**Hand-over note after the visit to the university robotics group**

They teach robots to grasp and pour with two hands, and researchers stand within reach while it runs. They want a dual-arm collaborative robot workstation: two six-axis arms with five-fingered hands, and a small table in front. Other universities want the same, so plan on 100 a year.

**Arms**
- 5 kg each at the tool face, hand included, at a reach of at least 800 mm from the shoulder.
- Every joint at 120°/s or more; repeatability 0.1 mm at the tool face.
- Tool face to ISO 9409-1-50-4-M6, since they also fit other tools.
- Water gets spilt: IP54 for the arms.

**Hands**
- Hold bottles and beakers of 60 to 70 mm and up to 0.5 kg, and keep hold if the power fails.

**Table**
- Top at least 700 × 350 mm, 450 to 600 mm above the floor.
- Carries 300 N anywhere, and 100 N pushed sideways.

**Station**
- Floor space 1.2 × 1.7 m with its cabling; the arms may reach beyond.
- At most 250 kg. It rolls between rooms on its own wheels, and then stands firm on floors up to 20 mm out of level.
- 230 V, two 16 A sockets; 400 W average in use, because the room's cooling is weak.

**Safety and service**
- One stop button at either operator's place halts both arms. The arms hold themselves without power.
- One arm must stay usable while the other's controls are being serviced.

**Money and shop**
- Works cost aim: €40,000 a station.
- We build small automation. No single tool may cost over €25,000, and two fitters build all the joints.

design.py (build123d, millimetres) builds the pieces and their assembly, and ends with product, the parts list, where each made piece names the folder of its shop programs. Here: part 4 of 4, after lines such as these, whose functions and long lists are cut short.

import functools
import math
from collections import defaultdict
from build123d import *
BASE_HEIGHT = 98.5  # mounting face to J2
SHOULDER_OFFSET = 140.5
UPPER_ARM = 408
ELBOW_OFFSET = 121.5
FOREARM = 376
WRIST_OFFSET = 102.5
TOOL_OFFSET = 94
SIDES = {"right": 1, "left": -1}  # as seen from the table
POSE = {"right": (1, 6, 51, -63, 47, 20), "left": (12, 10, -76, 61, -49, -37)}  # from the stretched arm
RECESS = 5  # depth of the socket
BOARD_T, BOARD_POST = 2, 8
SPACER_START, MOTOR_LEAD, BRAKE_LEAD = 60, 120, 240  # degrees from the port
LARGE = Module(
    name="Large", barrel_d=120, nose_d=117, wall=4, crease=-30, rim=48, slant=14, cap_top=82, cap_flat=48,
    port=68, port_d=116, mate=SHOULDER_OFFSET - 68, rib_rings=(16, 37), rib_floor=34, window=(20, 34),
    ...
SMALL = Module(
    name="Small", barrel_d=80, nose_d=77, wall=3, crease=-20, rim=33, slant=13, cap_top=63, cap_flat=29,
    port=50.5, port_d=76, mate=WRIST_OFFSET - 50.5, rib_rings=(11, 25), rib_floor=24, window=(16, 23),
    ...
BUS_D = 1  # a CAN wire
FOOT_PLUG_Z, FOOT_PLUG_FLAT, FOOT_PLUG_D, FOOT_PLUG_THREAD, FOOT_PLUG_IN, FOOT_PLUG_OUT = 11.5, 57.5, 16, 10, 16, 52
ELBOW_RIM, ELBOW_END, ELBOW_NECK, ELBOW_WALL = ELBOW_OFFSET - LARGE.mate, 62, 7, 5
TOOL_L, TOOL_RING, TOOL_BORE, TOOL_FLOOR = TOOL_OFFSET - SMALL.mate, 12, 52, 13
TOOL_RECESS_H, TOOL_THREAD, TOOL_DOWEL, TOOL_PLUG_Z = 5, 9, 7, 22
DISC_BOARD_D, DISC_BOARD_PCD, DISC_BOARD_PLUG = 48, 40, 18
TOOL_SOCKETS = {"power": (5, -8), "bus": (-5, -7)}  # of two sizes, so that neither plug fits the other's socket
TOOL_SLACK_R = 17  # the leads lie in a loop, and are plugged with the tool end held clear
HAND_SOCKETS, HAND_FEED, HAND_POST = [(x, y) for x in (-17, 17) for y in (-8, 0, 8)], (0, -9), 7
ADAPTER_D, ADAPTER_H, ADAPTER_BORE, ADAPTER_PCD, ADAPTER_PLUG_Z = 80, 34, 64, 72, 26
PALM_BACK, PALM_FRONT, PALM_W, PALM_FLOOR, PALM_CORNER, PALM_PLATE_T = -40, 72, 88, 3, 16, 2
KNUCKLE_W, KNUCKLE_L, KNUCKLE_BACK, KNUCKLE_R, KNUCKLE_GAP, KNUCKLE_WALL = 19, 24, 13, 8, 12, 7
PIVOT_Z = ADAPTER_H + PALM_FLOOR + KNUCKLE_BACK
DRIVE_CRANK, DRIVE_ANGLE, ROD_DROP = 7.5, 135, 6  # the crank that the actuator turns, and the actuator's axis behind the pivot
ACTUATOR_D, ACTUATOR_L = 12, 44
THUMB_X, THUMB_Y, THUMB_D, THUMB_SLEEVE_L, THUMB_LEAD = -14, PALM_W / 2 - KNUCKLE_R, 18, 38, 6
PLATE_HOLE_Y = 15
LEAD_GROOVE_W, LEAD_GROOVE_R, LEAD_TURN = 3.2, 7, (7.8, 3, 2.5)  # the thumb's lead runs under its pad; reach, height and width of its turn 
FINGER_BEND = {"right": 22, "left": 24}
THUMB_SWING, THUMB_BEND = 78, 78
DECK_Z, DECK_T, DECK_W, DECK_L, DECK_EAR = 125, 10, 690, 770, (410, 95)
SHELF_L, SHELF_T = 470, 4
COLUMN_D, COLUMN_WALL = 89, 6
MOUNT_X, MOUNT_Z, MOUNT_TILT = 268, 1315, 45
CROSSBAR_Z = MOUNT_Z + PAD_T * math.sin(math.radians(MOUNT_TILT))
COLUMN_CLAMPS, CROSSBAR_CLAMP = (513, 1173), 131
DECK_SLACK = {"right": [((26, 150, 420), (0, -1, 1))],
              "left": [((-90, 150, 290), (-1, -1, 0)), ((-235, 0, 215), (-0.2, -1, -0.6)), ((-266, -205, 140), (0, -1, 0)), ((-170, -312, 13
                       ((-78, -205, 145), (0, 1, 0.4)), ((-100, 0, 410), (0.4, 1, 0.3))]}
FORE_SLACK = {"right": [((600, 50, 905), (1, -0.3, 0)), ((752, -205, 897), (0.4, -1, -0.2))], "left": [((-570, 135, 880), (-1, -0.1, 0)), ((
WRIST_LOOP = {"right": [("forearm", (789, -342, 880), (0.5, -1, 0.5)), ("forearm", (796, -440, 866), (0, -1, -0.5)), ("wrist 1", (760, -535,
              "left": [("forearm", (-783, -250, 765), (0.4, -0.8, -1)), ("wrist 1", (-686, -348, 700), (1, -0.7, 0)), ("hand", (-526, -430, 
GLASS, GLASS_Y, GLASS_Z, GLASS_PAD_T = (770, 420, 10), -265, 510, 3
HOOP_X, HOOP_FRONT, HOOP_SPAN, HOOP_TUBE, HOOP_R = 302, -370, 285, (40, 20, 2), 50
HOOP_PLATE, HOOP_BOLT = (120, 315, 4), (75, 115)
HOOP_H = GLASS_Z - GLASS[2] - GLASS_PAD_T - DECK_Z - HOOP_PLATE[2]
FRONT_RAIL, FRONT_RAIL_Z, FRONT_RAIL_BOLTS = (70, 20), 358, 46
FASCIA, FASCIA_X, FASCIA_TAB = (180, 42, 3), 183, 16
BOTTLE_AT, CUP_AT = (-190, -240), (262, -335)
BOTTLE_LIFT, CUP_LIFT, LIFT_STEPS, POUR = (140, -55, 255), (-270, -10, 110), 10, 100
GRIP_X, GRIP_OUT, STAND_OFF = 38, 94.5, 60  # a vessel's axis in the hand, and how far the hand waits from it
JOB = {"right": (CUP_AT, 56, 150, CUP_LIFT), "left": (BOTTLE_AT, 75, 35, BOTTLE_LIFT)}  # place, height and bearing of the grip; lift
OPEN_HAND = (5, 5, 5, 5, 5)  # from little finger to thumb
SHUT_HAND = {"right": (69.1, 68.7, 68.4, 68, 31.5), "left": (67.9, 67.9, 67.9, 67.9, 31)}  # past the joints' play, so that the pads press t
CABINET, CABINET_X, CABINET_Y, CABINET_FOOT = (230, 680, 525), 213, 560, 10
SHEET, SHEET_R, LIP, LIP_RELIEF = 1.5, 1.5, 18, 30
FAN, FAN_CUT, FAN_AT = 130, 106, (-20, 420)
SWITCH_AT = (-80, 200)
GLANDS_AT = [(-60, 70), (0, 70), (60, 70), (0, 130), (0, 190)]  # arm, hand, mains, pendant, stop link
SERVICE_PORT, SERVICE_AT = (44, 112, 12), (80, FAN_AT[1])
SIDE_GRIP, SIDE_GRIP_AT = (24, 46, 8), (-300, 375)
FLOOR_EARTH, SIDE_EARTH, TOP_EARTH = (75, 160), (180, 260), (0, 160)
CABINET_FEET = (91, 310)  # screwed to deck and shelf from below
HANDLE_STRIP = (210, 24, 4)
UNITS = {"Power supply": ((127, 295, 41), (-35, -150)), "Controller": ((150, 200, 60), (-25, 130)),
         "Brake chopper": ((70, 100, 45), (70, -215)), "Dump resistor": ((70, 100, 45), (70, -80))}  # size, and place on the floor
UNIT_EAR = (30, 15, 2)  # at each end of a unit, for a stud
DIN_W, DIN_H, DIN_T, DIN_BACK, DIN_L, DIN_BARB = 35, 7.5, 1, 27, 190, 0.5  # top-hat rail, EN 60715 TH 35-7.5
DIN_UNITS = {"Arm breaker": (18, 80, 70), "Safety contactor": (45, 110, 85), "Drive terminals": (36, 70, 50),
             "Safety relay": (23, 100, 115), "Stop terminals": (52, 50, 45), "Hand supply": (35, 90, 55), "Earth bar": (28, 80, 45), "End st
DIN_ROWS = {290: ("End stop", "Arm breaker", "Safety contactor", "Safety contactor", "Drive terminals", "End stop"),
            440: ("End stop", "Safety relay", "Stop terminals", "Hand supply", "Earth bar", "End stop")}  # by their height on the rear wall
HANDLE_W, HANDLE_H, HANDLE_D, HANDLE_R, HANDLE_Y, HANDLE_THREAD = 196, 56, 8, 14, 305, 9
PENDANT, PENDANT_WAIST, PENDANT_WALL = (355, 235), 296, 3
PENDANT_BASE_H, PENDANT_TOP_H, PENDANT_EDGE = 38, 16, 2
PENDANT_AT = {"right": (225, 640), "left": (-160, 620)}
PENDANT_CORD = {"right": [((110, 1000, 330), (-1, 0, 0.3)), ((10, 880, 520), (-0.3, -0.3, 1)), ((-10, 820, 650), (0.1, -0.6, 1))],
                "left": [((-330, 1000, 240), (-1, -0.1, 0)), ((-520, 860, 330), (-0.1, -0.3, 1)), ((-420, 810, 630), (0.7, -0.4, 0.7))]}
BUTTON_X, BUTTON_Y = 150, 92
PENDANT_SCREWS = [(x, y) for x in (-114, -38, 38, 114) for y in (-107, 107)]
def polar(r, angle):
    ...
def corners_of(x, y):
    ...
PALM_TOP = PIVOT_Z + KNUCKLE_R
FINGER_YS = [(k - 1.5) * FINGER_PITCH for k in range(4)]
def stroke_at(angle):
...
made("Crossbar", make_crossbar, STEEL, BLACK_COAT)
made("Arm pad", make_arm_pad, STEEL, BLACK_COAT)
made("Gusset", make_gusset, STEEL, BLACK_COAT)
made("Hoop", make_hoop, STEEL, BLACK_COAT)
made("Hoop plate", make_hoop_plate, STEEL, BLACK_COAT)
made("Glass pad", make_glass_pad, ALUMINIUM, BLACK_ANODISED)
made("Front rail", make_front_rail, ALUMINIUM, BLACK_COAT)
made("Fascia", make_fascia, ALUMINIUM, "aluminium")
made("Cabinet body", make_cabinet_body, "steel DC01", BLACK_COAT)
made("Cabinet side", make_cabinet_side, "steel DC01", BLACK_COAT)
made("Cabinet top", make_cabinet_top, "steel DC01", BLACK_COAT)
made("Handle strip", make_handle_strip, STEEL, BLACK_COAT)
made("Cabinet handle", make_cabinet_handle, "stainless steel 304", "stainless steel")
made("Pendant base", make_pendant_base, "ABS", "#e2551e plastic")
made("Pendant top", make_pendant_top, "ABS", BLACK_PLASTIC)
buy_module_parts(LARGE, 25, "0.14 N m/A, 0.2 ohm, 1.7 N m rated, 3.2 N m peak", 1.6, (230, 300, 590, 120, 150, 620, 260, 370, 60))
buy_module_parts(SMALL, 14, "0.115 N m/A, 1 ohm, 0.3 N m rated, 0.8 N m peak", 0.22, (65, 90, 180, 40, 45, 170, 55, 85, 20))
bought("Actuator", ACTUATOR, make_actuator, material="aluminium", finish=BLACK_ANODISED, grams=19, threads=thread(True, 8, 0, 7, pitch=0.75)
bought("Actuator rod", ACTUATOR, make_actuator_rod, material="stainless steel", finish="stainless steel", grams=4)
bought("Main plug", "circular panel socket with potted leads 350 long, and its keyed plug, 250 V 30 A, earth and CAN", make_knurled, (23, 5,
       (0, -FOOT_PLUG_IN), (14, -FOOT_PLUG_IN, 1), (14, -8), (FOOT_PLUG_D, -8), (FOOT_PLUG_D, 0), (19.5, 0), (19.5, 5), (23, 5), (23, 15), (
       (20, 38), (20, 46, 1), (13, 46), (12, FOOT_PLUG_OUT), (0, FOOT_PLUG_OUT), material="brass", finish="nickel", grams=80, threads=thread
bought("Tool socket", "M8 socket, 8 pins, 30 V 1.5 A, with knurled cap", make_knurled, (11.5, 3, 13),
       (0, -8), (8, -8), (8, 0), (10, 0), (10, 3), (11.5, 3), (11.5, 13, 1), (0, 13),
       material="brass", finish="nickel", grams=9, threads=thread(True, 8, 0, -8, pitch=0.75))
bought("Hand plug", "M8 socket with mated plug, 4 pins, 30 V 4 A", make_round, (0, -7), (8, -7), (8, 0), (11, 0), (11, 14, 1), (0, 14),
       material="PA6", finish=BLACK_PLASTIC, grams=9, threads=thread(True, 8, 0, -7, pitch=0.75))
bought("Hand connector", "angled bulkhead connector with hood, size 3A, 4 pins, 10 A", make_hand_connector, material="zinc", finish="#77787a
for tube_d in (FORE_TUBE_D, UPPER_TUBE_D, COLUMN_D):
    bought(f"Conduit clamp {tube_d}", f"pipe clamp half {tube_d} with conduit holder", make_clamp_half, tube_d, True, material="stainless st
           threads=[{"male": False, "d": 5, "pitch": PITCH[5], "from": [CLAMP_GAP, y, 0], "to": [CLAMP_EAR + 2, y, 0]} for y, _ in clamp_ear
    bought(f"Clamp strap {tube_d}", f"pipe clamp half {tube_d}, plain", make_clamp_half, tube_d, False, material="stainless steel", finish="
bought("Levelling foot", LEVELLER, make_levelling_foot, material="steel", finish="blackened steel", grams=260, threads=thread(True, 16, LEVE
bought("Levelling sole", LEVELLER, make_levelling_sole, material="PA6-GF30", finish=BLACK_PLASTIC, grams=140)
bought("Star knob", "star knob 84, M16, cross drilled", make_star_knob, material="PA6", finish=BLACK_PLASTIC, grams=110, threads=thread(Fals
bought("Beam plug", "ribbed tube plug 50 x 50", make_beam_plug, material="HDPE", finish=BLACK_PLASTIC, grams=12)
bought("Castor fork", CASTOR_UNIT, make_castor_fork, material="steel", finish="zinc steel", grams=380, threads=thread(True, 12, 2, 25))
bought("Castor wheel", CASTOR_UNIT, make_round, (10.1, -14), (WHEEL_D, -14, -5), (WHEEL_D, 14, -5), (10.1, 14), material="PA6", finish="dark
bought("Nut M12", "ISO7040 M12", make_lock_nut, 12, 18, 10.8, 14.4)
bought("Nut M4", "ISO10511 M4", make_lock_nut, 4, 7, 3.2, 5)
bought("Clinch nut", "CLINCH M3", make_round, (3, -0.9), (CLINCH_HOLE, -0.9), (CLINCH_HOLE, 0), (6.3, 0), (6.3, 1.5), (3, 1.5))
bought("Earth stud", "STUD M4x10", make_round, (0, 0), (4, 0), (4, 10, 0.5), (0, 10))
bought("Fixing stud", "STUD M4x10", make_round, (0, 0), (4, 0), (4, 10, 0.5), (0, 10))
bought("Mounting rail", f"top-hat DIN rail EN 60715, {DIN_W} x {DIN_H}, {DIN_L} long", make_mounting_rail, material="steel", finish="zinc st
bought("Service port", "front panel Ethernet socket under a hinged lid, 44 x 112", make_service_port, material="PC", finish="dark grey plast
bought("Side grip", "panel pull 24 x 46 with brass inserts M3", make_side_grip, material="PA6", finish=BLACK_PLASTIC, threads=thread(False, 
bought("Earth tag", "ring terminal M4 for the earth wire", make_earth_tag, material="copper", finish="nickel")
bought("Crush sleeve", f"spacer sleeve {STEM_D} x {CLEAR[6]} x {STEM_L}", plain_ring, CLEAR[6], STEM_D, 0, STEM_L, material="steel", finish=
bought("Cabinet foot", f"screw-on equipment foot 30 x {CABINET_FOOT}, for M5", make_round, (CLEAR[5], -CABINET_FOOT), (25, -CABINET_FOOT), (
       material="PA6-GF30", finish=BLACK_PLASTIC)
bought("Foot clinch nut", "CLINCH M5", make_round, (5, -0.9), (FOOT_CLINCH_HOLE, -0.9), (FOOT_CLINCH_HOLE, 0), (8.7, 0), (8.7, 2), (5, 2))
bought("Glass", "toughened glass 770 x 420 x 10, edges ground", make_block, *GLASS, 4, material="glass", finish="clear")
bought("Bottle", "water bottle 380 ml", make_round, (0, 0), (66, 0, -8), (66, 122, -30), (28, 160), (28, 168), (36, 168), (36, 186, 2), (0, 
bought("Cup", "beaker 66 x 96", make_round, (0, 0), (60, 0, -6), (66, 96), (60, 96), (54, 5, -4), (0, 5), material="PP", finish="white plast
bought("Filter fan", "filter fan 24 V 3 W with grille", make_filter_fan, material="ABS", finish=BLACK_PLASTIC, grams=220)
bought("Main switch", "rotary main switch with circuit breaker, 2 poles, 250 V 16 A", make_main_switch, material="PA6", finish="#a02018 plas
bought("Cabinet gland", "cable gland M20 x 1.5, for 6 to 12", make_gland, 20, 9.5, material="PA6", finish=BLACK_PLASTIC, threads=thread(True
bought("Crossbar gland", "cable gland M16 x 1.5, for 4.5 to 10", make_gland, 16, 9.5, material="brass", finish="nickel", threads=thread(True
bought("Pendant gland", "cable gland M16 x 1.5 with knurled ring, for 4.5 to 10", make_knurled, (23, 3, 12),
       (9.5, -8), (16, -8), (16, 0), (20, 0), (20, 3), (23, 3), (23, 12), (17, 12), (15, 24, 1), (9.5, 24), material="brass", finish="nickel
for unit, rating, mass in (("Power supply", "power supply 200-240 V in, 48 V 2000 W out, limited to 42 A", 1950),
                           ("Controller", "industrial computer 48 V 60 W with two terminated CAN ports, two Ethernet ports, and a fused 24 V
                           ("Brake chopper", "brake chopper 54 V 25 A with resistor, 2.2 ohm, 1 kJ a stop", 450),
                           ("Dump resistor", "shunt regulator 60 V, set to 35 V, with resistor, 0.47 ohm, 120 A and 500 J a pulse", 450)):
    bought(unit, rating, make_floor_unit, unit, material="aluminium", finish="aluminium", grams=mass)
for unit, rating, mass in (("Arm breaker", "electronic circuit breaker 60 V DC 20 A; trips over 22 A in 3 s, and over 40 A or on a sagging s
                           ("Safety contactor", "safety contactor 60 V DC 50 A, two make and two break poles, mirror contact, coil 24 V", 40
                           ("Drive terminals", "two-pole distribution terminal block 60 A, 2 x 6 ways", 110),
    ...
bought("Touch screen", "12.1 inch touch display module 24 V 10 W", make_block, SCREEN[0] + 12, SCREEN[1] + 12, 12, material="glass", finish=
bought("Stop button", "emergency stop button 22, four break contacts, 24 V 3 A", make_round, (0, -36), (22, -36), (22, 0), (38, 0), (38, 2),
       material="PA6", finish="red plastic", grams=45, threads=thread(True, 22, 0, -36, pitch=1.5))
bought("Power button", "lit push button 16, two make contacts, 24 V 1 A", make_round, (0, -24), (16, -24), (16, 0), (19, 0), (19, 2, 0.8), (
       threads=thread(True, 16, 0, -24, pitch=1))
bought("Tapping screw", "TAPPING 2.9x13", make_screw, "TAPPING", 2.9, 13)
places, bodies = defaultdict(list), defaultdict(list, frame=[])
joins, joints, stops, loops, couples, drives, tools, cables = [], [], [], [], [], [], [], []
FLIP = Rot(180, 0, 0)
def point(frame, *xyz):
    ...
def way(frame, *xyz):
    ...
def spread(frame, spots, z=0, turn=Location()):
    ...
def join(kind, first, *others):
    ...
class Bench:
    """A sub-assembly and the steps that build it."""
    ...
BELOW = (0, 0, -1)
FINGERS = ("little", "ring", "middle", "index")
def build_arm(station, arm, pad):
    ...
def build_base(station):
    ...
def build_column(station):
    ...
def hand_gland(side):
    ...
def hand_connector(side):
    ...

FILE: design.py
def build_table(station):
    pads, top = [], GLASS_Z - GLASS[2]
    for arm, side in SIDES.items():
        leg = Bench(f"{arm} hoop")
        plate = leg.put("Hoop plate", Pos(side * HOOP_X, HOOP_Y, DECK_Z) * Rot(0, 0, 90 - 90 * side))
        join("weld", plate, leg.put("Hoop", hoop := Pos(side * HOOP_X, HOOP_FRONT, DECK_Z + HOOP_PLATE[2])))
        station.fit(leg, Pos(), travel=30)
        pads += station.put("Glass pad", spread(hoop, HOOP_PADS, HOOP_H - STEM_L))
        station.put(screw("Button", 6, 12), spread(hoop, HOOP_PADS, HOOP_H - HOOP_TUBE[1], FLIP))
        station.put("Crush sleeve", spread(hoop * LEG_BACK.location, [(0, z) for z in HOOP_HOLES], -STEM_L))
    station.put(screw("Button", 8, 12), spread(Pos(), HOOP_BOLTS, DECK_Z + HOOP_PLATE[2]))
    face = Pos(0, HOOP_FRONT + HOOP_TUBE[1] / 2, FRONT_RAIL_Z) * Rot(90, 0, 0)
    station.put("Front rail", Pos(0, face.position.Y + FRONT_RAIL[1] / 2, FRONT_RAIL_Z), (1, 0, 0), 700)
    station.put(screw("Button", 6, 30), spread(face, corners_of(HOOP_X, FRONT_RAIL_BOLTS / 2), HOOP_TUBE[1]))
    for side in SIDES.values():
        station.put("Fascia", fascia := face * Pos(side * FASCIA_X, -FASCIA_DROP, 0))
        station.put(screw("Button", 4, 8), spread(fascia, FASCIA_SCREWS, FASCIA[2]))
    join("glue", station.put("Glass", Pos(0, GLASS_Y, top), travel=30), *pads)  # cured by ultraviolet light
    for name, spot, lift in (("bottle", BOTTLE_AT, BOTTLE_LIFT), ("cup", CUP_AT, CUP_LIFT)):
        station.put(name.title(), Pos(*spot, GLASS_Z), body=name)
        joints.append({"name": name, "type": "slide", "on": "frame", "moves": name, "at": [*spot, GLASS_Z], "axis": way(Pos(), *lift), "range": [0, math.hypot(*lift)], "loose": True})
    _, high, bearing, _ = JOB["left"]
    grip = Pos(*BOTTLE_AT, GLASS_Z + high) * Rot(0, 0, bearing)
    joints[-2].update(type="turn-slide", at=point(grip, 0, GRIP_X, 0), about=way(grip, -1, 0, 0), range={"slide": joints[-2]["range"], "turn": [-POUR, 0]},
                      after={"bottle.slide": math.hypot(*BOTTLE_LIFT)})


def panel_part(bench, piece, frame, wall, d, pitch=1.5):
    bench.put(piece, frame)
    bench.put(panel_nut(d, pitch), frame * Pos(0, 0, -wall) * FLIP, travel=8 if piece == "Pendant gland" else 55)


def earth_stud(bench, sheet, outside):
    """A stud in a patch that is masked from the coating. Gives the station of its wire."""
    join("press", sheet, bench.put("Earth stud", outside, BELOW))
    bench.put("Earth tag", outside * Pos(0, 0, SHEET), travel=BODY_H)
    bench.put("Nut M4", outside * Pos(0, 0, SHEET + TAG_T), travel=BODY_H)
    return via("frame", outside, (11, 0, SHEET + TAG_T), DOWN)

def fit_units(box, body, at):
    """Everything is fitted from inside: the flat units over studs in the floor, the modular ones on two rails. Gives the faces that carry their terminals."""
    faces, rear = defaultdict(list), at * CABINET_REAR.location
    for studs in (spread(at, FLOOR_STUDS), spread(rear, WALL_STUDS, 0, FLIP)):
        join("press", body, *box.put("Fixing stud", studs, BELOW))
    for name, ((_, _, high), spot) in UNITS.items():
        box.put(name, at * Pos(*spot, SHEET), travel=BODY_H)
        faces[name].append(at * Pos(*spot, SHEET + high))
    box.put("Nut M4", spread(at, FLOOR_STUDS, SHEET + UNIT_EAR[2]), travel=BODY_H)
    sideways = (0, 0, 30), (BODY_W, 0, 0)
    for z, row in DIN_ROWS.items():
        wall = rear * Pos(0, z, -SHEET) * Rot(0, 180, 0)
        rail_copy, = box.steer("Mounting rail", [wall], *sideways)
        box.steer("Nut M4", spread(wall, DIN_STUDS, DIN_T), *sideways)
        x = -sum(DIN_UNITS[name][0] for name in row) / 2
        for name in row:
            w, _, high = DIN_UNITS[name]
            join("snap", *box.steer(name, [wall * Pos(x + w / 2, 0, 0)], *sideways), rail_copy)
            faces[name].append(wall * Pos(x + w / 2, 0, high))
            x += w
    return faces


def build_cabinet(station, arm):
    at = Pos(SIDES[arm] * CABINET_X, CABINET_Y, DECK_Z + CABINET_FOOT)
    box, lid = Bench(f"{arm} cabinet"), Bench(f"{arm} cabinet top")
    front, rear = at * CABINET_FRONT.location, at * CABINET_REAR.location
    body = box.put("Cabinet body", at)
    flanks = {k: at * Plane.YZ.offset(k * BODY_W / 2).location for k in (-1, 1)}
    inward = {-1: Location(), 1: FLIP}
    for frames in (spread(front * Pos(*FAN_AT), FAN_SCREWS, -SHEET, FLIP), spread(at, TOP_SCREWS, BODY_H - SHEET, FLIP)):
        join("press", body, *box.steer("Clinch nut", frames, (0, 0, 20), (BODY_W, 0, 0)))
    for k, flank in flanks.items():
        for frame in spread(flank, SIDE_SCREWS, -k * SHEET, inward[k]):
            join("press", body, *box.steer("Clinch nut", [frame], (0, 0, 10), (math.copysign(30, CABINET_Y - frame.position.Y), 0, 0), (0, -k * BODY_H, 0)))
    join("press", body, *box.put("Foot clinch nut", spread(at, corners_of(*CABINET_FEET), SHEET), travel=BODY_H))
    join("glue", body, *box.put("Cabinet foot", spread(at, corners_of(*CABINET_FEET)), BELOW))
    bonds = [earth_stud(box, body, at * Pos(*FLOOR_EARTH))]
    faces = fit_units(box, body, at)
    box.put("Filter fan", front * Pos(*FAN_AT))
    box.put(screw("Cap", 3, 10), spread(front * Pos(*FAN_AT), FAN_SCREWS, 6))
    panel_part(box, "Main switch", front * Pos(*SWITCH_AT), SHEET, 22)
    panel_part(box, "Service port", front * Pos(*SERVICE_AT), SHEET, 22)
    for spot in GLANDS_AT:
        panel_part(box, "Cabinet gland", rear * Pos(*spot), SHEET, 20)
    for k, flank in flanks.items():
        panel = Bench(f"{arm} cabinet side {k}")
        sheet = panel.put("Cabinet side", flank * Pos(0, 0, min(k, 0) * SHEET))
        bonds.append(earth_stud(panel, sheet, flank * Pos(*SIDE_EARTH, k * SHEET) * inward[k]))
        panel.put("Side grip", grip := flank * Pos(*SIDE_GRIP_AT, k * SHEET) * inward[-k])
        panel.put(screw("Button", 3, 6), spread(grip, GRIP_SCREWS, -SHEET, FLIP))
        box.fit(panel, flank, (0, 0, k), 60)
        box.put(screw("Button", 3, 6), spread(flank, SIDE_SCREWS, k * SHEET, inward[-k]))
    top = lid.put("Cabinet top", at * Pos(0, 0, BODY_H))
    lid.put("Cabinet handle", spread(at, [(0, -HANDLE_Y), (0, HANDLE_Y)], CABINET[2]))
    lid.put("Handle strip", spread(at, [(0, -HANDLE_Y), (0, HANDLE_Y)], BODY_H - HANDLE_STRIP[2]), BELOW)
    lid.put(screw("Button", 4, 12), spread(at, HANDLE_SCREWS, BODY_H - HANDLE_STRIP[2], FLIP))
    bonds.append(earth_stud(lid, top, at * Pos(*TOP_EARTH, CABINET[2]) * FLIP))
    box.fit(lid, at)
    box.put(screw("Button", 3, 6), spread(at, TOP_SCREWS, CABINET[2]))
    station.fit(box, at, travel=30)
    for end, ground, length in ((-1, DECK_T, 25), (1, SHELF_T, 20)):
        station.put(screw("Cap", 5, length), spread(Pos(), [(x, y) for x, y in cabinet_bolts(end) if x * SIDES[arm] > 0], DECK_Z - ground, FLIP))

    parting = Pos(*PENDANT_AT[arm], at.position.Z + CABINET[2] + PENDANT_BASE_H) * Rot(0, 0, 180)
    pendant, bezel = Bench(f"{arm} pendant"), Bench(f"{arm} pendant top")
    join("glue", bezel.put("Pendant top", parting), bezel.put("Touch screen", parting * Pos(0, 0, PENDANT_TOP_H - PENDANT_WALL - 12), BELOW))  # foam tape round the window
    panel_part(bezel, "Stop button", parting * Pos(BUTTON_X, BUTTON_Y, PENDANT_TOP_H), PENDANT_WALL, 22)
    panel_part(bezel, "Power button", parting * Pos(-BUTTON_X, BUTTON_Y, PENDANT_TOP_H), PENDANT_WALL, 16, 1)
    join("rests", pendant.put("Pendant base", parting), top)
    panel_part(pendant, "Pendant gland", parting * pendant_gland().location, PENDANT_WALL, 16)
    pendant.fit(bezel, parting)
    pendant.put("Tapping screw", spread(parting, PENDANT_SCREWS, -PENDANT_WALL, FLIP))
    station.fit(pendant, parting)
    return cabinet_cables(arm, at, parting, faces, bonds)


def build_station():
    station = Bench("station")
    build_base(station)
    pads = build_column(station)
    for arm in SIDES:
        build_arm(station, arm, pads[arm])
    right, left = [build_cabinet(station, arm) for arm in SIDES]
    cable(8, "black", right + [via("frame", Pos(), (0, 1000, 290), (-1, 0, 0))] + backward(left))
    build_table(station)
    return station.steps


# ======== Wiring. A station of a cable is a body, a point and a direction.

UP, DOWN = (0, 0, 1), (0, 0, -1)
WIRES = (("red", "power", 1), ("black", "power", -1), ("blue", "bus", 1), ("white", "bus", -1))
BUS_PITCH, SIGNAL_PITCH, TERMINAL_GAP, POWER_LOOP = 2, 1.5, 1.5, 232
SHEATH_IN = 20  # a cable parts into its cores this far inside the cabinet


def via(body, frame, at, direction):
    return [body, point(frame, *at), way(frame, *direction)]


def backward(stations):
    return [[body, at, [-v for v in direction]] for body, at, direction in stations[::-1]]


def cable(d, colour, stations):
    cables.append({"d": d, "finish": f"{colour} rubber", "through": stations})


def twin(d, aside, stations, far_aside=None, first=(), colours=("red", "black")):
    """Feed and return, which run side by side and part toward their terminals. first: how they lie in a groove at their start."""
    gaps = [d if first else d + TERMINAL_GAP, *[d] * (len(stations) - 2), d + TERMINAL_GAP]
    sides = [*first, *[aside] * (len(stations) - len(first) - 2), *[far_aside or aside] * 2]
    for k, colour in zip((-1, 1), colours):
        cable(d, colour, [[body, list(Vector(at) + Vector(side) * k * gap / 2), direction] for (body, at, direction), gap, side in zip(stations, gaps, sides)])


def brake_socket(m):
    """Radius of the brake's socket, under the board."""
    return m.brake_pcd / 2 + (6 if m is SMALL else 9)


def module_leads(m, at, case):
    motor, holder, z = at * Rot(0, 0, MOTOR_LEAD), at * Rot(0, 0, BRAKE_LEAD), m.lead_hole
    d, r = m.lead_d, brake_socket(m)
    for k in (-1, 0, 1):
        cable(d, "black", [via(case, motor, (m.stator_d / 2 - 6, 1.1 * k * d, m.stack[1] + m.winding), (1, 0, 1)), via(case, motor, (m.carrier_d / 2 - 1, 1.1 * k * d, z), (1, 0, 0.25)),
                           via(case, motor, (m.carrier_d / 2 + 3, 1.1 * k * d, m.plate + 2), UP),
                           via(case, motor, (m.lead_r, k * m.motor_plug[0], m.board - m.motor_plug[1]), UP)])
    for k, colour in ((-1, "red"), (1, "black")):
        cable(0.8, colour, [via(case, holder, (m.brake_d / 2, k, m.brake + 5), (1, 0, 0)), via(case, holder, (r, k, m.board - 6), UP)])


def from_port(module, kind, k):
    """From the middle of the side port, up past the board's flat, to its socket."""
    m, at, _, case, _ = module
    x, y = m.sockets[f"port {kind}"]
    top, lane = m.board + BOARD_T, wire_lane(m, kind, k)
    rise = [via(case, at, (m.wire_way, lane, 11), UP), via(case, at, (m.wire_way, lane, m.brake), UP)]
    if kind == "power":
        pitch, deep, entry = m.terminal
        y -= k * pitch / 2
        return rise + [via(case, at, (m.wire_way + 0.5, y, top - 4), UP), via(case, at, (x + deep / 2, y, top + entry), (-1, 0, 0))]
    y += k * BUS_PITCH / 2
    return rise + [via(case, at, (m.wire_way, y, top + 5), UP), via(case, at, (x + 4, y, top + 10), (-1, 0, 0)), via(case, at, (x, y, top + 6), DOWN)]


def wire_lane(m, kind, k):
    """The four wires lie side by side."""
    return ((1 - k / 2) * (m.power_d + 0.1) if kind == "power" else (k / 2 - 1) * (BUS_D + 0.1)) + BUS_D - m.power_d


def from_tube(module, kind, k, wires=None):
    """From the output flange's bush, through the wire tube, to its socket. wires: the size of module that they are rated for, if another."""
    m, at, out, case, output = module
    x, y = m.sockets["wrist power" if wires and kind == "power" else f"tube {kind}"]
    wires = wires or m
    top, lane, d = m.board + BOARD_T, wire_lane(wires, kind, k), wires.power_d
    toward = at * Rot(0, 0, POWER_LOOP if kind == "power" else math.degrees(math.atan2(y, x)))
    aside = k * ((d if kind == "power" else BUS_D) + 0.1) / 2
    run = [via(output, out, (0, -lane, m.face - 2), UP), via(output, out, (0, -lane, m.face + 12), UP), via(case, toward, (1.6, aside, m.tube_end - 14), UP),
           via(case, toward, (1.6, aside, m.tube_end), UP), via(case, toward, (2 + 3.2 * d, aside, m.tube_end + 3.2 * d), (1, 0, 0))]
    if kind == "bus":
        return run + [via(case, toward, (math.hypot(x, y), k * BUS_PITCH / 2, top + 6), (0.6, 0, -1))]
    pitch, deep, entry = wires.terminal  # the pair loops over the code ring, and enters its terminal from the side
    bend = 5 * d - k * pitch / 2
    return run + [via(case, at, (x - deep / 2 - bend, y + 5 * d, top + entry + 2 * d), (0, -1, -0.4)), via(case, at, (x - deep / 2, y + k * pitch / 2, top + entry), (1, 0, 0))]


def arm_wires(modules, pad, elbow, tool):
    j1, j2, j3, j4, j5, j6 = modules
    board = TOOL_FLOOR + BOARD_POST + BOARD_T + 4
    for colour, kind, k in WIRES:
        def lay(m, stations):
            cable(m.power_d if kind == "power" else BUS_D, colour, stations)

        def mouth(module):
            m, at, _, case, _ = module
            return [via(case, at, (m.port - RECESS - 2, wire_lane(m, kind, k), 0), (-1, 0, 0))] + from_port(module, kind, k)

        lane = wire_lane(LARGE, kind, k)
        lay(LARGE, [via("frame", pad, (FOOT_PLUG_IN - FOOT_PLUG_FLAT, -lane, FOOT_PLUG_Z), (1, 0, 0)), via("frame", pad, (-10, -lane, FOOT_PLUG_Z - 2.5), (1, 0, 0))] + from_tube(j1, kind, k))
        lay(LARGE, backward(from_port(j1, kind, k)) + from_tube(j2, kind, k))
        lay(LARGE, backward(mouth(j2)) + mouth(j3))
        lay(SMALL, backward(from_tube(j3, kind, k, SMALL)) + [via(j4[3], elbow, (ELBOW_END - 10, -lane, 0), (1, 0, 0))] + mouth(j4))
        lay(SMALL, backward(from_tube(j4, kind, k)) + from_port(j5, kind, k))
        lay(SMALL, backward(from_tube(j5, kind, k)) + from_port(j6, kind, k))
        x, y = TOOL_SOCKETS[kind]
        lane, over = wire_lane(SMALL, kind, k), board + 7
        slack = [via(j6[4], tool, (*polar(TOOL_SLACK_R + lane, angle), over), (*polar(1, angle + 90), 0)) for angle in range(50, 240 if kind == "power" else 180, 60)]
        lay(SMALL, backward(from_tube(j6, kind, k)) + [via(j6[4], tool, (5, -lane, over - 3), (1, 0, 0)), *slack, via(j6[4], tool, (x + k, y - 4, over), (0.3, 1, 0)), via(j6[4], tool, (x + k, y, board), DOWN)])
    twin(1, way(tool, 0, 1, 0), [via(j6[4], tool, (DISC_BOARD_PLUG, -3 * SIGNAL_PITCH, board), (1, 0, 0)), via(j6[4], tool, (SMALL.port_d / 2 - 9, 0, TOOL_PLUG_Z), (1, 0, 0))])


def hand_leads(arm, face, hand, sleeve):
    side, z, plugged = SIDES[arm], PIVOT_Z - ROD_DROP, ADAPTER_H - HAND_POST - BOARD_T - 4
    tail, thumb, edge = PALM_FRONT - KNUCKLE_L - ACTUATOR_L, f"{arm} thumb", DISC_BOARD_D / 2 + 3
    here = functools.partial(via, hand, face)

    def lead(k, down, aside, *stations, first=()):
        """Down through the palm's floor, round the board's edge and up into its socket."""
        y, x = HAND_SOCKETS[k]
        y, out = side * y, math.copysign(1, side * y)
        twin(0.7, way(face, *aside), [*stations, here((down[0], side * down[1], ADAPTER_H + 1), DOWN), here((x, out * (edge - 4), ADAPTER_H - HAND_POST / 2), (0, out, 0)),
                                      here((x, out * edge, plugged + 4), DOWN), here((x, y + 4 * out, plugged - 3.5), (0, -out, 0)), here((x, y, plugged), UP)], way(face, -1, 0, 0), first)

    for k, down, y in zip((2, 1, 4, 5), (-20, -6, 6, 20), FINGER_YS):
        lead(k, (0, down), UP, here((tail, side * y, z), (-1, -side * y / 40, 0)))
    lead(0, (-4.5, -19), UP, here((THUMB_X, side * (THUMB_Y - KNUCKLE_L - ACTUATOR_L), z), (0, -side, 0)), here((THUMB_X + 4, -side * 35, z), (1, 0, 0)), here((-5.5, -side * 28, z - 1), (0, side, -0.2)))
    r, along = LEAD_GROOVE_R + 0.4, functools.partial(via, thumb, sleeve)
    groove = [along((r - 5, 0, ACTUATOR_L), UP), along((r - 2.6, 0, ACTUATOR_L + 2.3), (1, 0, 0)),
              *[along((r, 0, z), DOWN) for z in (ACTUATOR_L - 1, THUMB_SLEEVE_L, THUMB_LEAD + 4)], along((THUMB_D / 2 + 2, 0, THUMB_LEAD), (1, 0, 0))]
    lead(3, (-2.5, PLATE_HOLE_Y), (-1, 0, 0), *groove, here((5, side * PLATE_HOLE_Y, PALM_TOP + 8), (-1, 0, -0.5)), here((0, side * PLATE_HOLE_Y, PALM_TOP + 1), DOWN),
         first=[way(sleeve, 0, -side, 0)] * len(groove))
    twin(1.2, way(face, 0, 1, 0), [here((-HAND_FEED[1], -2.5, plugged), (1, 0, -1)), here((DISC_BOARD_D / 2, 0, plugged - 1), (1, 0, 0.5)), here((ADAPTER_D / 2 - 8, 0, ADAPTER_PLUG_Z), (1, 0, 0))])


def hand_conduit(arm, holders, face):
    side, hand, world = SIDES[arm], f"{arm} hand", Pos()
    behind = COLUMN_D / 2 + HOLDER_OUT
    run = [via("frame", hand_connector(side), (0, HOOD_H, HOOD_OUT), (0, 1, 0)), via("frame", world, (side * 40, 20, CROSSBAR_Z + 195), (-side * 0.1, 1, 0)),
           via("frame", world, (side * 28, 95, CROSSBAR_Z + 95), DOWN), via("frame", world, (side * (CROSSBAR_CLAMP - 12), behind, CROSSBAR_Z), (side, 0, 0)),
           via("frame", world, (side * (CROSSBAR_CLAMP + 12), behind, CROSSBAR_Z), (side, 0, 0)), via("frame", world, (side * 262, 130, CROSSBAR_Z - 110), (side * 0.2, 0, -1))]
    for k, (body, holder) in enumerate(holders):
        if k >= 2:
            run.append(via(body, world, *FORE_SLACK[arm][k - 2]))
        run += [via(body, holder, (0, 0, z), UP) for z in (-CLAMP_W / 2, CLAMP_W / 2)]
    run += [via(f"{arm} {body}", world, at, direction) for body, at, direction in WRIST_LOOP[arm]]
    cable(CONDUIT_D, "black", run)
    cable(7, "black", [run[-1], via(hand, face, (ADAPTER_D / 2 + 13, 0, ADAPTER_PLUG_Z), (-1, 0, 0))])


def cabinet_cables(arm, at, parting, faces, bonds):
    """Gives this cabinet's half of the stop link."""
    side, world = SIDES[arm], Pos()
    front, rear, behind = at * CABINET_FRONT.location, at * CABINET_REAR.location, COLUMN_D / 2 + HOLDER_OUT
    here = lambda spot, direction: via("frame", world, spot, direction)
    arm_cable, hand_cable, mains, cord, link = ends = [via("frame", rear, (*spot, -SHEATH_IN), DOWN) for spot in GLANDS_AT]

    def terminal(unit, x, y, copy=-1):
        return via("frame", faces[unit][copy], (x, y, 0), UP)

    def arch(start, end):
        span, out = Vector(end[1]) - Vector(start[1]), (Vector(start[2]) + Vector(end[2])).normalized()
        over = Vector(start[1]) + span / 2 + out * (25 + span.length / 5 + abs(span.dot(out)) / 2)
        return [start, here(tuple(over), tuple(span - out * span.dot(out))), *backward([end])]

    def pair(d, start, end, **more):
        twin(d, (1, 0, 0), arch(start, end), **more)

    def leave(k):
        return [*backward([ends[k]]), via("frame", rear, (*GLANDS_AT[k], 26), UP)]

    rail_ways = [terminal("Drive terminals", 0, y) for y in range(25, -26, -10)]
    pair(4, terminal("Power supply", -20, 110), terminal("Arm breaker", 0, -30))
    pair(4, terminal("Arm breaker", 0, 30), terminal("Safety contactor", -11, 45, 0))
    pair(4, terminal("Safety contactor", -11, -45, 0), terminal("Safety contactor", -11, 45))
    for start, end in zip(rail_ways, (terminal("Safety contactor", 11, 45, 0), terminal("Safety contactor", 11, 45), terminal("Safety contactor", -11, -45),
                                      terminal("Brake chopper", 0, 35), terminal("Hand supply", 0, -25), arm_cable)):
        pair(4, start, end)
    pair(4, terminal("Power supply", 30, 110), terminal("Controller", 20, -85))
    pair(2, terminal("Controller", 55, -85), terminal("Safety relay", 0, 40))
    for copy in (0, 1):
        pair(4, terminal("Safety contactor", 11, -45, copy), terminal("Dump resistor", 0, 25 - 10 * copy))  # the break poles
        for y in (-8, 8):  # coil and mirror contact
            pair(2, terminal("Safety contactor", 0, y, copy), terminal("Safety relay", 0, y / 2 - 22 - 16 * copy))
        pair(2, terminal("Stop terminals", 11 * copy - 18, 15), terminal("Safety relay", 0, 15 + 10 * copy))  # a channel's loop
    for start, x in ((arm_cable, 55), (hand_cable, 30)):
        pair(2, start, terminal("Controller", x, 80), colours=("blue", "white"))
    pair(2, hand_cable, terminal("Hand supply", 0, 25))
    cable(5, "grey", arch(cord, terminal("Controller", 5, 60)))  # the screen's supply and signals
    pair(2, cord, terminal("Safety relay", 0, 0))  # reset
    for start, x in ((cord, -10), (link, 10)):  # four pairs each
        cable(5, "grey", arch(start, terminal("Stop terminals", x, -15)))
    cable(5, "grey", arch(link, terminal("Controller", -20, 60)))  # two data pairs to the other controller
    cable(5, "grey", arch(via("frame", front, (*SERVICE_AT, -24), DOWN), terminal("Controller", 40, -60)))
    pad = mount(side) * Rot(0, 0, -90 * side)
    lane = lambda x, z: [here((side * 130, 1040, z), (-side, 0, 0)), here((side * x, 900, z), (0, -1, 0)), here((side * x, 330, z + 20), (0, -1, 0.3))]
    rise = lambda y: [here((side * 5, y, z), UP) for z in (COLUMN_CLAMPS[0] - 12, COLUMN_CLAMPS[1] + 12)]
    cable(9, "black", leave(0) + lane(30, 215) + [
        here((side * 14, 130, 410), (0, -1, 1)), *rise(behind - 5),
        here((side * 130, 175, MOUNT_Z - 40), (side, 0.4, 0.2)), via("frame", pad, (-FOOT_PLUG_FLAT - FOOT_PLUG_OUT, 0, FOOT_PLUG_Z), (1, 0, 0))])
    cable(9, "black", leave(1) + lane(55, 240) + [here(*station) for station in DECK_SLACK[arm]] + [
        *rise(behind + 5), here((side * 26, 112, CROSSBAR_Z - 45), UP), *[via("frame", hand_gland(side), (0, 0, z), DOWN) for z in (23, -9)],
        via("frame", hand_connector(side), (0, 0, -8), UP)])
    x = at.position.X - GLANDS_AT[2][0]
    cable(8, "black", leave(2) + [here((x, 1000, 110), (0, 0.3, -1)), here((x, 1120, 4), (0, 1, 0))])
    for y, start in zip(range(-30, 31, 10), (mains, arm_cable, terminal("Power supply", -35, -80), *backward(bonds[::-1]))):
        cable(2.5, "green", arch(start, terminal("Earth bar", 0, y)))  # with slack, so that a panel can be set aside
    for k, colour in ((-1, "brown"), (1, "blue")):
        pole = lambda y, direction: via("frame", front, (SWITCH_AT[0] + 5 * k, SWITCH_AT[1] + y, -50), direction)
        cable(2.5, colour, [mains, via("frame", at, (SWITCH_AT[0] + 5 * k, 100, SWITCH_AT[1]), (0, -1, 0.2)), pole(5, UP)])
        cable(2.5, colour, [pole(-5, DOWN), *backward([terminal("Power supply", 5 * k - 50, -80)])])
    twin(1.6, (1, 0, 0), [terminal("Controller", -20, -85), via("frame", front, (FAN_AT[0] - 47, FAN_AT[1] - 47, -28), UP)])
    pendant_cables(arm, leave(3), parting)
    return leave(4)


def pendant_cables(arm, start, parting):
    here = lambda spot, direction: via("frame", Pos(), spot, direction)
    gland = parting * pendant_gland().location
    cable(8, "black", start + [here(*station) for station in PENDANT_CORD[arm]] + [via("frame", gland, (0, 0, z), DOWN) for z in (26, -10)])
    inside, screen = -PENDANT_BASE_H / 2, PENDANT_TOP_H - PENDANT_WALL - 12
    twin(1.6, (1, 0, 0), [via("frame", gland, (0, 0, -10), DOWN), via("frame", parting, (105, -55, screen), UP)])
    twin(1.2, (0, 1, 0), [via("frame", parting, (-105, 80, screen), DOWN), via("frame", parting, (8 - BUTTON_X, BUTTON_Y, -6), (-1, 0, 0))])
    twin(1.2, UP, [via("frame", gland, (0, 0, -10), DOWN), via("frame", parting, (0, 0, inside), (-1, 0.6, 0)), via("frame", parting, (8 - BUTTON_X, BUTTON_Y, -3), (-1, 0, 0.3))])  # reset
    for z in (-18, -13, -8, -3):  # the stop button's contacts: two channels for each cabinet
        twin(1.2, UP, [via("frame", gland, (0, 0, -10), DOWN), via("frame", parting, (90, 0, inside), (0, 1, 0)), via("frame", parting, (BUTTON_X - 11, BUTTON_Y, z), (1, 0, 0))])


def copies(piece):
    shape = SHAPES[piece]()
    return [frame * shape for frame in places[piece]]



def arm_angles(side, face):
    """The six angles that bring the tool face there, with the elbow out."""
    tool = (mount(side) * Pos(0, 0, BASE_HEIGHT)).inverse() * face * FLIP
    out, mark = Vector(way(tool, *UP)), Vector(way(tool, 1, 0, 0))
    wrist = tool.position + out * TOOL_OFFSET
    q1 = math.atan2(wrist.Y, wrist.X) + side * math.acos((SHOULDER_OFFSET - ELBOW_OFFSET + WRIST_OFFSET) / math.hypot(wrist.X, wrist.Y))
    shoulder = Vector(math.cos(q1), math.sin(q1), 0)
    ahead, pivot = shoulder.cross(Vector(UP)), out.cross(shoulder).normalized() * side
    end = wrist + pivot * WRIST_OFFSET
    q3 = side * math.acos((end.Z ** 2 + end.dot(ahead) ** 2 - UPPER_ARM ** 2 - FOREARM ** 2) / (2 * UPPER_ARM * FOREARM))
    q2 = math.atan2(end.dot(ahead), end.Z) - math.atan2(FOREARM * math.sin(q3), UPPER_ARM + FOREARM * math.cos(q3))
    q4 = q2 + q3 + math.pi - math.atan2(pivot.dot(ahead), pivot.Z)
    q5 = side * math.acos(-shoulder.dot(out))
    q6 = math.atan2(mark.cross(pivot).dot(out), -pivot.dot(mark))
    return [math.remainder(math.degrees(q), 360) for q in (q1, q2, q3, q4, q5, q6)]

def scene(seconds, lifted=0, shut=False, away=0, pour=0, **more):
    """Both hands at that share of their lift, and the vessels with them."""
    move = {"bottle.slide": lifted * math.hypot(*BOTTLE_LIFT), "bottle.turn": -pour, "cup": lifted * math.hypot(*CUP_LIFT)}
    for arm, (spot, high, bearing, lift) in JOB.items():
        grip = Plane(Vector(*spot, GLASS_Z + high) + Vector(lift) * lifted, x_dir=(*polar(SIDES[arm], bearing + 90), 0), z_dir=(*polar(1, bearing), 0))
        angles = arm_angles(SIDES[arm], grip.location * Pos(-GRIP_X, 0, -GRIP_OUT - away))
        *fingers, thumb = SHUT_HAND[arm] if shut else OPEN_HAND
        move |= {f"{arm} J{k + 1}": angles[k] - POSE[arm][k] for k in range(6)}
        move |= {f"{arm} {finger}": stroke_at(bend) - stroke_at(FINGER_BEND[arm]) for finger, bend in zip(FINGERS, fingers)}
        move |= {f"{arm} thumb swing": 0, f"{arm} thumb bend": stroke_at(thumb) - stroke_at(THUMB_BEND)}
    move["left J6"] -= pour
    return {"move": move, "seconds": seconds, **more}


def show():
    lift = [scene(0.8 / LIFT_STEPS, k / LIFT_STEPS, True, steady=True) for k in range(LIFT_STEPS + 1)]
    return [scene(1, away=STAND_OFF), scene(0.3), scene(0.7, shut=True), *lift[1:], scene(0.9, 1, True, pour=POUR), scene(0.9, 1, True), *lift[-2::-1],
            scene(0.7), scene(0.3, away=STAND_OFF)]


if __name__ == "__main__":
    order = build_station()
    assembly = Compound(children=[
        *copies("Large housing"),  # Large housing
        *copies("Small housing"),  # Small housing
        *copies("Large cap"),  # Large cap
        *copies("Small cap"),  # Small cap
        *copies("Large cap gasket"),  # Large cap gasket
        *copies("Small cap gasket"),  # Small cap gasket
        *copies("Large output flange"),  # Large output flange
        *copies("Small output flange"),  # Small output flange
        *copies("Large tube hub"),  # Large tube hub
        *copies("Small tube hub"),  # Small tube hub
        *copies("Large wire tube"),  # Large wire tube
        *copies("Small wire tube"),  # Small wire tube
        *copies("Large slider"),  # Large slider
        *copies("Small slider"),  # Small slider
        *copies("Large band"),  # Large band
        *copies("Small band"),  # Small band
        *copies("Large motor carrier"),  # Large motor carrier
        *copies("Small motor carrier"),  # Small motor carrier
        *copies("Large rotor shaft"),  # Large rotor shaft
        *copies("Small rotor shaft"),  # Small rotor shaft
        *copies("Large rear plate"),  # Large rear plate
        *copies("Small rear plate"),  # Small rear plate
        *copies("Large drive board"),  # Large drive board
        *copies("Small drive board"),  # Small drive board
        *copies("Foot"),  # Foot
        *copies("Collar"),  # Collar
        *copies("Upper arm tube"),  # Upper arm tube
        *copies("Elbow"),  # Elbow
        *copies("Forearm tube"),  # Forearm tube
        *copies("Forearm end"),  # Forearm end
        *copies("Forearm band"),  # Forearm band
        *copies("Tool ring"),  # Tool ring
        *copies("Tool end"),  # Tool end
        *copies("Tool board"),  # Tool board
        *copies("Hand adapter"),  # Hand adapter
        *copies("Hand board"),  # Hand board
        *copies("Right palm"),  # Right palm
        *copies("Left palm"),  # Left palm
        *copies("Palm plate"),  # Palm plate
        *copies("Knuckle"),  # Knuckle
        *copies("Phalanx"),  # Phalanx
        *copies("Fingertip"),  # Fingertip
        *copies("Finger link"),  # Finger link
        *copies("Finger pad"),  # Finger pad
        *copies("Right thumb root"),  # Right thumb root
        *copies("Left thumb root"),  # Left thumb root
        *copies("Thumb sleeve"),  # Thumb sleeve
        *copies("Thumb tip"),  # Thumb tip
        *copies("Beam"),  # Beam
        *copies("Deck rail"),  # Deck rail
        *copies("Cross rail"),  # Cross rail
        *copies("Shelf rail"),  # Shelf rail
        *copies("Leveller bush"),  # Leveller bush
        *copies("Deck"),  # Deck
        *copies("Shelf"),  # Shelf
        *copies("Column foot"),  # Column foot
        *copies("Column"),  # Column
        *copies("Crossbar"),  # Crossbar
        *copies("Arm pad"),  # Arm pad
        *copies("Gusset"),  # Gusset
        *copies("Hoop"),  # Hoop
        *copies("Hoop plate"),  # Hoop plate
        *copies("Glass pad"),  # Glass pad
        *copies("Front rail"),  # Front rail
        *copies("Fascia"),  # Fascia
        *copies("Cabinet body"),  # Cabinet body
        *copies("Cabinet side"),  # Cabinet side
        *copies("Cabinet top"),  # Cabinet top
        *copies("Handle strip"),  # Handle strip
        *copies("Cabinet handle"),  # Cabinet handle
        *copies("Pendant base"),  # Pendant base
        *copies("Pendant top"),  # Pendant top
        *copies("Hand flange"),  # Hand flange
        *copies("Palm pad"),  # Palm pad
        *copies("Thumb knuckle"),  # Thumb knuckle
        *copies("Thumb pad"),  # Thumb pad
        *copies("Castor plate"),  # Castor plate
        *copies("Large bearing retainer"),  # Large bearing retainer
        *copies("Small bearing retainer"),  # Small bearing retainer
        *copies("Drive link"),  # Drive link
        *copies("Large circular spline"),  # Large circular spline
        *copies("Large roller inner ring"),  # Large roller inner ring
        *copies("Large roller outer ring"),  # Large roller outer ring
        *copies("Large flexspline"),  # Large flexspline
        *copies("Large wave generator"),  # Large wave generator
        *copies("Large stator"),  # Large stator
        *copies("Large rotor"),  # Large rotor
        *copies("Large brake"),  # Large brake
        *copies("Large brake disc"),  # Large brake disc
        *copies("Large bearing inner ring"),  # Large bearing inner ring
        *copies("Large bearing outer ring"),  # Large bearing outer ring
        *copies("Large wave washer"),  # Large wave washer
        *copies("Large shaft seal"),  # Large shaft seal
        *copies("Large motor encoder"),  # Large motor encoder
        *copies("Large output encoder"),  # Large output encoder
        *copies("Large wire bush"),  # Large wire bush
        *copies("Small circular spline"),  # Small circular spline
        *copies("Small roller inner ring"),  # Small roller inner ring
        *copies("Small roller outer ring"),  # Small roller outer ring
        *copies("Small flexspline"),  # Small flexspline
        *copies("Small wave generator"),  # Small wave generator
        *copies("Small stator"),  # Small stator
        *copies("Small rotor"),  # Small rotor
        *copies("Small brake"),  # Small brake
        *copies("Small brake disc"),  # Small brake disc
        *copies("Small bearing inner ring"),  # Small bearing inner ring
        *copies("Small bearing outer ring"),  # Small bearing outer ring
        *copies("Small wave washer"),  # Small wave washer
        *copies("Small shaft seal"),  # Small shaft seal
        *copies("Small motor encoder"),  # Small motor encoder
        *copies("Small output encoder"),  # Small output encoder
        *copies("Small wire bush"),  # Small wire bush
        *copies("Large tube bearing inner ring"),  # Large tube bearing inner ring
        *copies("Large tube bearing outer ring"),  # Large tube bearing outer ring
        *copies("Large tube seal"),  # Large tube seal
        *copies("Small tube bearing inner ring"),  # Small tube bearing inner ring
        *copies("Small tube bearing outer ring"),  # Small tube bearing outer ring
        *copies("Small tube seal"),  # Small tube seal
        *copies("Large snap ring"),  # Large snap ring
        *copies("Small snap ring"),  # Small snap ring
        *copies("Actuator"),  # Actuator
        *copies("Actuator rod"),  # Actuator rod
        *copies("Main plug"),  # Main plug
        *copies("Tool socket"),  # Tool socket
        *copies("Hand plug"),  # Hand plug
        *copies("Hand connector"),  # Hand connector
        *copies("Conduit clamp 76"),  # Conduit clamp 76
        *copies("Clamp strap 76"),  # Clamp strap 76
        *copies("Conduit clamp 86"),  # Conduit clamp 86
        *copies("Clamp strap 86"),  # Clamp strap 86
        *copies("Conduit clamp 89"),  # Conduit clamp 89
        *copies("Clamp strap 89"),  # Clamp strap 89
        *copies("Levelling foot"),  # Levelling foot
        *copies("Star knob"),  # Star knob
        *copies("Beam plug"),  # Beam plug
        *copies("Castor fork"),  # Castor fork
        *copies("Castor wheel"),  # Castor wheel
        *copies("Nut M12"),  # Nut M12
        *copies("Nut M4"),  # Nut M4
        *copies("Clinch nut"),  # Clinch nut
        *copies("Earth stud"),  # Earth stud
        *copies("Earth tag"),  # Earth tag
        *copies("Earth bar"),  # Earth bar
        *copies("Crush sleeve"),  # Crush sleeve
        *copies("Cabinet foot"),  # Cabinet foot
        *copies("Glass"),  # Glass
        *copies("Bottle"),  # Bottle
        *copies("Cup"),  # Cup
        *copies("Filter fan"),  # Filter fan
        *copies("Main switch"),  # Main switch
        *copies("Cabinet gland"),  # Cabinet gland
        *copies("Pendant gland"),  # Pendant gland
        *copies("Crossbar gland"),  # Crossbar gland
        *copies("Power supply"),  # Power supply
        *copies("Controller"),  # Controller
        *copies("Safety contactor"),  # Safety contactor
        *copies("Arm breaker"),  # Arm breaker
        *copies("Safety relay"),  # Safety relay
        *copies("Hand supply"),  # Hand supply
        *copies("Brake chopper"),  # Brake chopper
        *copies("Dump resistor"),  # Dump resistor
        *copies("Drive terminals"),  # Drive terminals
        *copies("Stop terminals"),  # Stop terminals
        *copies("End stop"),  # End stop
        *copies("Mounting rail"),  # Mounting rail
        *copies("Fixing stud"),  # Fixing stud
        *copies("Service port"),  # Service port
        *copies("Side grip"),  # Side grip
        *copies("Levelling sole"),  # Levelling sole
        *copies("Foot clinch nut"),  # Foot clinch nut
        *copies("Touch screen"),  # Touch screen
        *copies("Stop button"),  # Stop button
        *copies("Power button"),  # Power button
        *copies("Tapping screw"),  # Tapping screw
        *copies("Pin 4x32"),  # Pin 4x32
        *copies("Hex screw M10x20"),  # Hex screw M10x20
        *copies("Pin 6x12"),  # Pin 6x12
        *copies("Cap screw M5x10"),  # Cap screw M5x10
        *copies("Lead liner 7"),  # Lead liner 7
        *copies("Standoff 45"),  # Standoff 45
        *copies("Cap screw M4x35"),  # Cap screw M4x35
        *copies("Cap screw M4x10"),  # Cap screw M4x10
        *copies("Sunk screw M2.5x6"),  # Sunk screw M2.5x6
        *copies("Standoff 22"),  # Standoff 22
        *copies("Set screw M2x4"),  # Set screw M2x4
        *copies("Pan screw M3x6"),  # Pan screw M3x6
        *copies("Cap screw M3x8"),  # Cap screw M3x8
        *copies("Standoff 32"),  # Standoff 32
        *copies("Cap screw M3x25"),  # Cap screw M3x25
        *copies("Cap screw M3x10"),  # Cap screw M3x10
        *copies("Standoff 15"),  # Standoff 15
        *copies("Hex screw M4x14"),  # Hex screw M4x14
        *copies("Hex screw M3x12"),  # Hex screw M3x12
        *copies("Hex screw M3x10"),  # Hex screw M3x10
        *copies("Standoff 8"),  # Standoff 8
        *copies("Sunk screw M3x12"),  # Sunk screw M3x12
        *copies("Cap screw M8x25"),  # Cap screw M8x25
        *copies("Cap screw M3x6"),  # Cap screw M3x6
        *copies("Cap screw M4x16"),  # Cap screw M4x16
        *copies("Cap screw M6x12"),  # Cap screw M6x12
        *copies("Sunk screw M3x8"),  # Sunk screw M3x8
        *copies("Pin 3x18"),  # Pin 3x18
        *copies("Pin 2.5x8"),  # Pin 2.5x8
        *copies("Pin 3x16"),  # Pin 3x16
        *copies("Pin 2.5x18"),  # Pin 2.5x18
        *copies("Lead liner 9"),  # Lead liner 9
        *copies("Button screw M2.5x6"),  # Button screw M2.5x6
        *copies("Button screw M4x8"),  # Button screw M4x8
        *copies("Panel nut M22x1.5"),  # Panel nut M22x1.5
        *copies("Panel nut M20x1.5"),  # Panel nut M20x1.5
        *copies("Button screw M3x6"),  # Button screw M3x6
        *copies("Button screw M4x12"),  # Button screw M4x12
        *copies("Panel nut M16x1"),  # Panel nut M16x1
        *copies("Panel nut M16x1.5"),  # Panel nut M16x1.5
        *copies("Button screw M6x12"),  # Button screw M6x12
        *copies("Button screw M8x12"),  # Button screw M8x12
        *copies("Button screw M6x30"),  # Button screw M6x30
        *copies("Lead liner 10"),  # Lead liner 10
        *copies("Standoff 7"),  # Standoff 7
        *copies("Pin 3x6"),  # Pin 3x6
        *copies("Pin 3x8"),  # Pin 3x8
        *copies("Pin 3x10"),  # Pin 3x10
        *copies("Pin 3x12"),  # Pin 3x12
        *copies("Sunk screw M3x16"),  # Sunk screw M3x16
        *copies("Cap screw M5x20"),  # Cap screw M5x20
        *copies("Cap screw M5x25"),  # Cap screw M5x25
    ])

    product = {
        "name": "Dual-arm collaborative robot workstation",
        "yearly": 100,
        "pieces": PIECES, "bodies": bodies, "joins": joins, "joints": joints, "stops": stops, "loops": loops, "couples": couples,
        # J1 to J3: 12 A give 1.68 N m, and 131 behind the reducer (77%), which bears a mean of 140; 19 A give the peak.
        #   150 degrees a second are 2525 rpm and 37 V, or 41 V at peak current, of the bridge's 45.
        #   The level arm with its hand and 5 kg asks 125 N m. The brake holds 162, or 210 with the reducer's friction; a stop at speed puts 190 on the teeth.
        # J4 to J6: 1.7 A give 14 N m behind the reducer (70%), the mean that it bears; 4.2 A give the peak.
        #   180 degrees a second are 3030 rpm and 36.5 V, or 41 V at peak current.
        #   The payload includes the hand: with 4 kg in the grip J4 asks 13 N m. The brake holds 22, or 32 with the reducer's friction.
        # Rotors: retainer and snap ring locate the rear bearing both ways; the front one floats on its wave washer, 110 N in J1 to J3 and 60 N in J4 to J6.
        # Fingers: 70 N on the drive link give 4.7 N at each pad, and 9 MPa in its greased bronze eyes. They close until the force sensor reads the set grip,
        #   and give way above it. Without power a knock folds the link at 280 N, under the 400 N that the actuator bears.
        # Couplings: sixteen M4 at 3.3 kN, give or take 35%, carry 260 N m or more by friction. Their threads, 6.5 deep in A356-T6, yield at 6 kN.
        #   A collar has eight, and a dowel for the torsion.
        # Every screw of arms and hands is set with threadlocker. Bonded metal seats are epoxy or retaining compound.
        "drives": drives, "tools": tools,
        # Rails, for each arm:
        #   200-240 V AC, 16 A: mains cord, both poles through the main switch and its breaker, to the power supply.
        #   Earth: one wire to each way of the earth bar: the mains cord's, the power supply's, the arm cable's, which earths arm and stand, and one to the stud of body, each side and top.
        #   48 V, 42 A: power supply to the controller, and through the 20 A arm breaker and the make poles of both safety contactors, in series, to the drive terminals.
        #   Drive rail, 48 V, from those terminals: brake chopper, hand supply, and the arm cable's red and black to the foot's plug.
        #     All six joints at rated torque and full speed draw 35 A, for the 2.3 s that their travel lasts at most; the controller plans moves to 38 A, and to 20 A rms.
        #     The breaker lets no more than 22 A stand for 3 s, which is under the 24 A of the terminals and the 30 A of the plug.
        #   24 V, 2 A: the controller's output. 8 V, 4 A: the hand supply's.
        #   On each drive board: 12 V, 0.6 A, and 5 V, 1 A, from step-down converters; 3.3 V, 50 mA, from the 5 V.
        # CAN: the blue and white pairs of arm cable and hand cable end on the controller's two ports.
        # J1 to J6: red and black (48 V) and blue and white (CAN) run from drive board to drive board through the wire tubes, and end on the tool board.
        #   To J3 they are 2.5 mm2 FEP wire in 24 A terminals; from the 8 A fuse on J3's board on, 0.75 mm2. The tool board has a fuse of 1 A.
        # Motors: three half bridges on the joint's board, each with a shunt that is read both ways, and three black leads from its motor socket.
        #   J1 to J3: 12 A rated and 19 A peak, 1.5 mm2, MR30 plug (15 A, 30 A peak). J4 to J6: 1.7 A and 4.2 A, 0.5 mm2, Micro-Fit plug (7 A).
        # Brakes, 48 V 0.1 A: red and black leads from the joint's brake socket, behind two switches in series. The processor works one;
        #   a comparator opens the other under 41 V, and takes the gate drivers' supply away with it: torque goes off and the springs set the brakes without software.
        # Encoders: the two code rings of a joint are read by chips on its board, and need no cable.
        # Tool socket, 12 V 0.5 A, two outputs and four inputs: tool board, red and black leads with the signal wires beside them.
        # Finger and thumb actuators, 8 V 0.5 A each: red and black leads, with the signal wire beside them, from the hand board,
        #   which the hand supply feeds through crossbar, hand connector and conduit. Their lead screws keep the grip without power.
        # Fan and safety relay, 24 V: controller, red and black leads. Screen, 24 V: controller, pendant cord; the power button's first contact plugs into it.
        # Service port: a patch cable to the controller's first Ethernet socket.
        # The second sockets are joined by two data pairs in the stop link: each controller corrects for the lean that the other arm causes.
        # Stop buttons: each relay has two loops of its own, and each loop runs from the stop terminals, by pendant cord and stop link, through one break contact of both buttons.
        #   Packed with the station, but not drawn or listed here: a spare button with four break contacts, on a cord whose plugs fit the stop terminals, and a cap for a dead button.
        #   A relay drops both of its contactors; it watches their mirror contacts, and closes again only on the power button's second contact, which is wired straight to it.
        #   Either contactor cuts arm and hand from the supply, and its break poles lay the dump resistor across the drive rail.
        #   Its regulator pulls the rail down to 35 V and no further: every comparator trips, whatever the processors do,
        #   and the running motors are not shorted through the bridges' diodes, so the brakes stop the arm within what the reducers bear.
        #   In normal running the chopper takes the arm's 40 J of motion at 54 V.
        # A sheathed cable is drawn as one, whatever its cores, and signal wires beside a pair of leads are left out
        "cables": cables,
        "order": order,
        "show": show(),
        "carries": [{"on": ["Glass-1"], "newtons": 300}],
        "spec": {"grams": 200000,  # two arms of 24 kg and two cabinets with pendants of 22 kg; hands, stand and table are an estimate
                 "volts": 230, "watts": 400, "mates": [["Tool end-1", "PCD 50"], ["Tool end-2", "PCD 50"]]},
    }
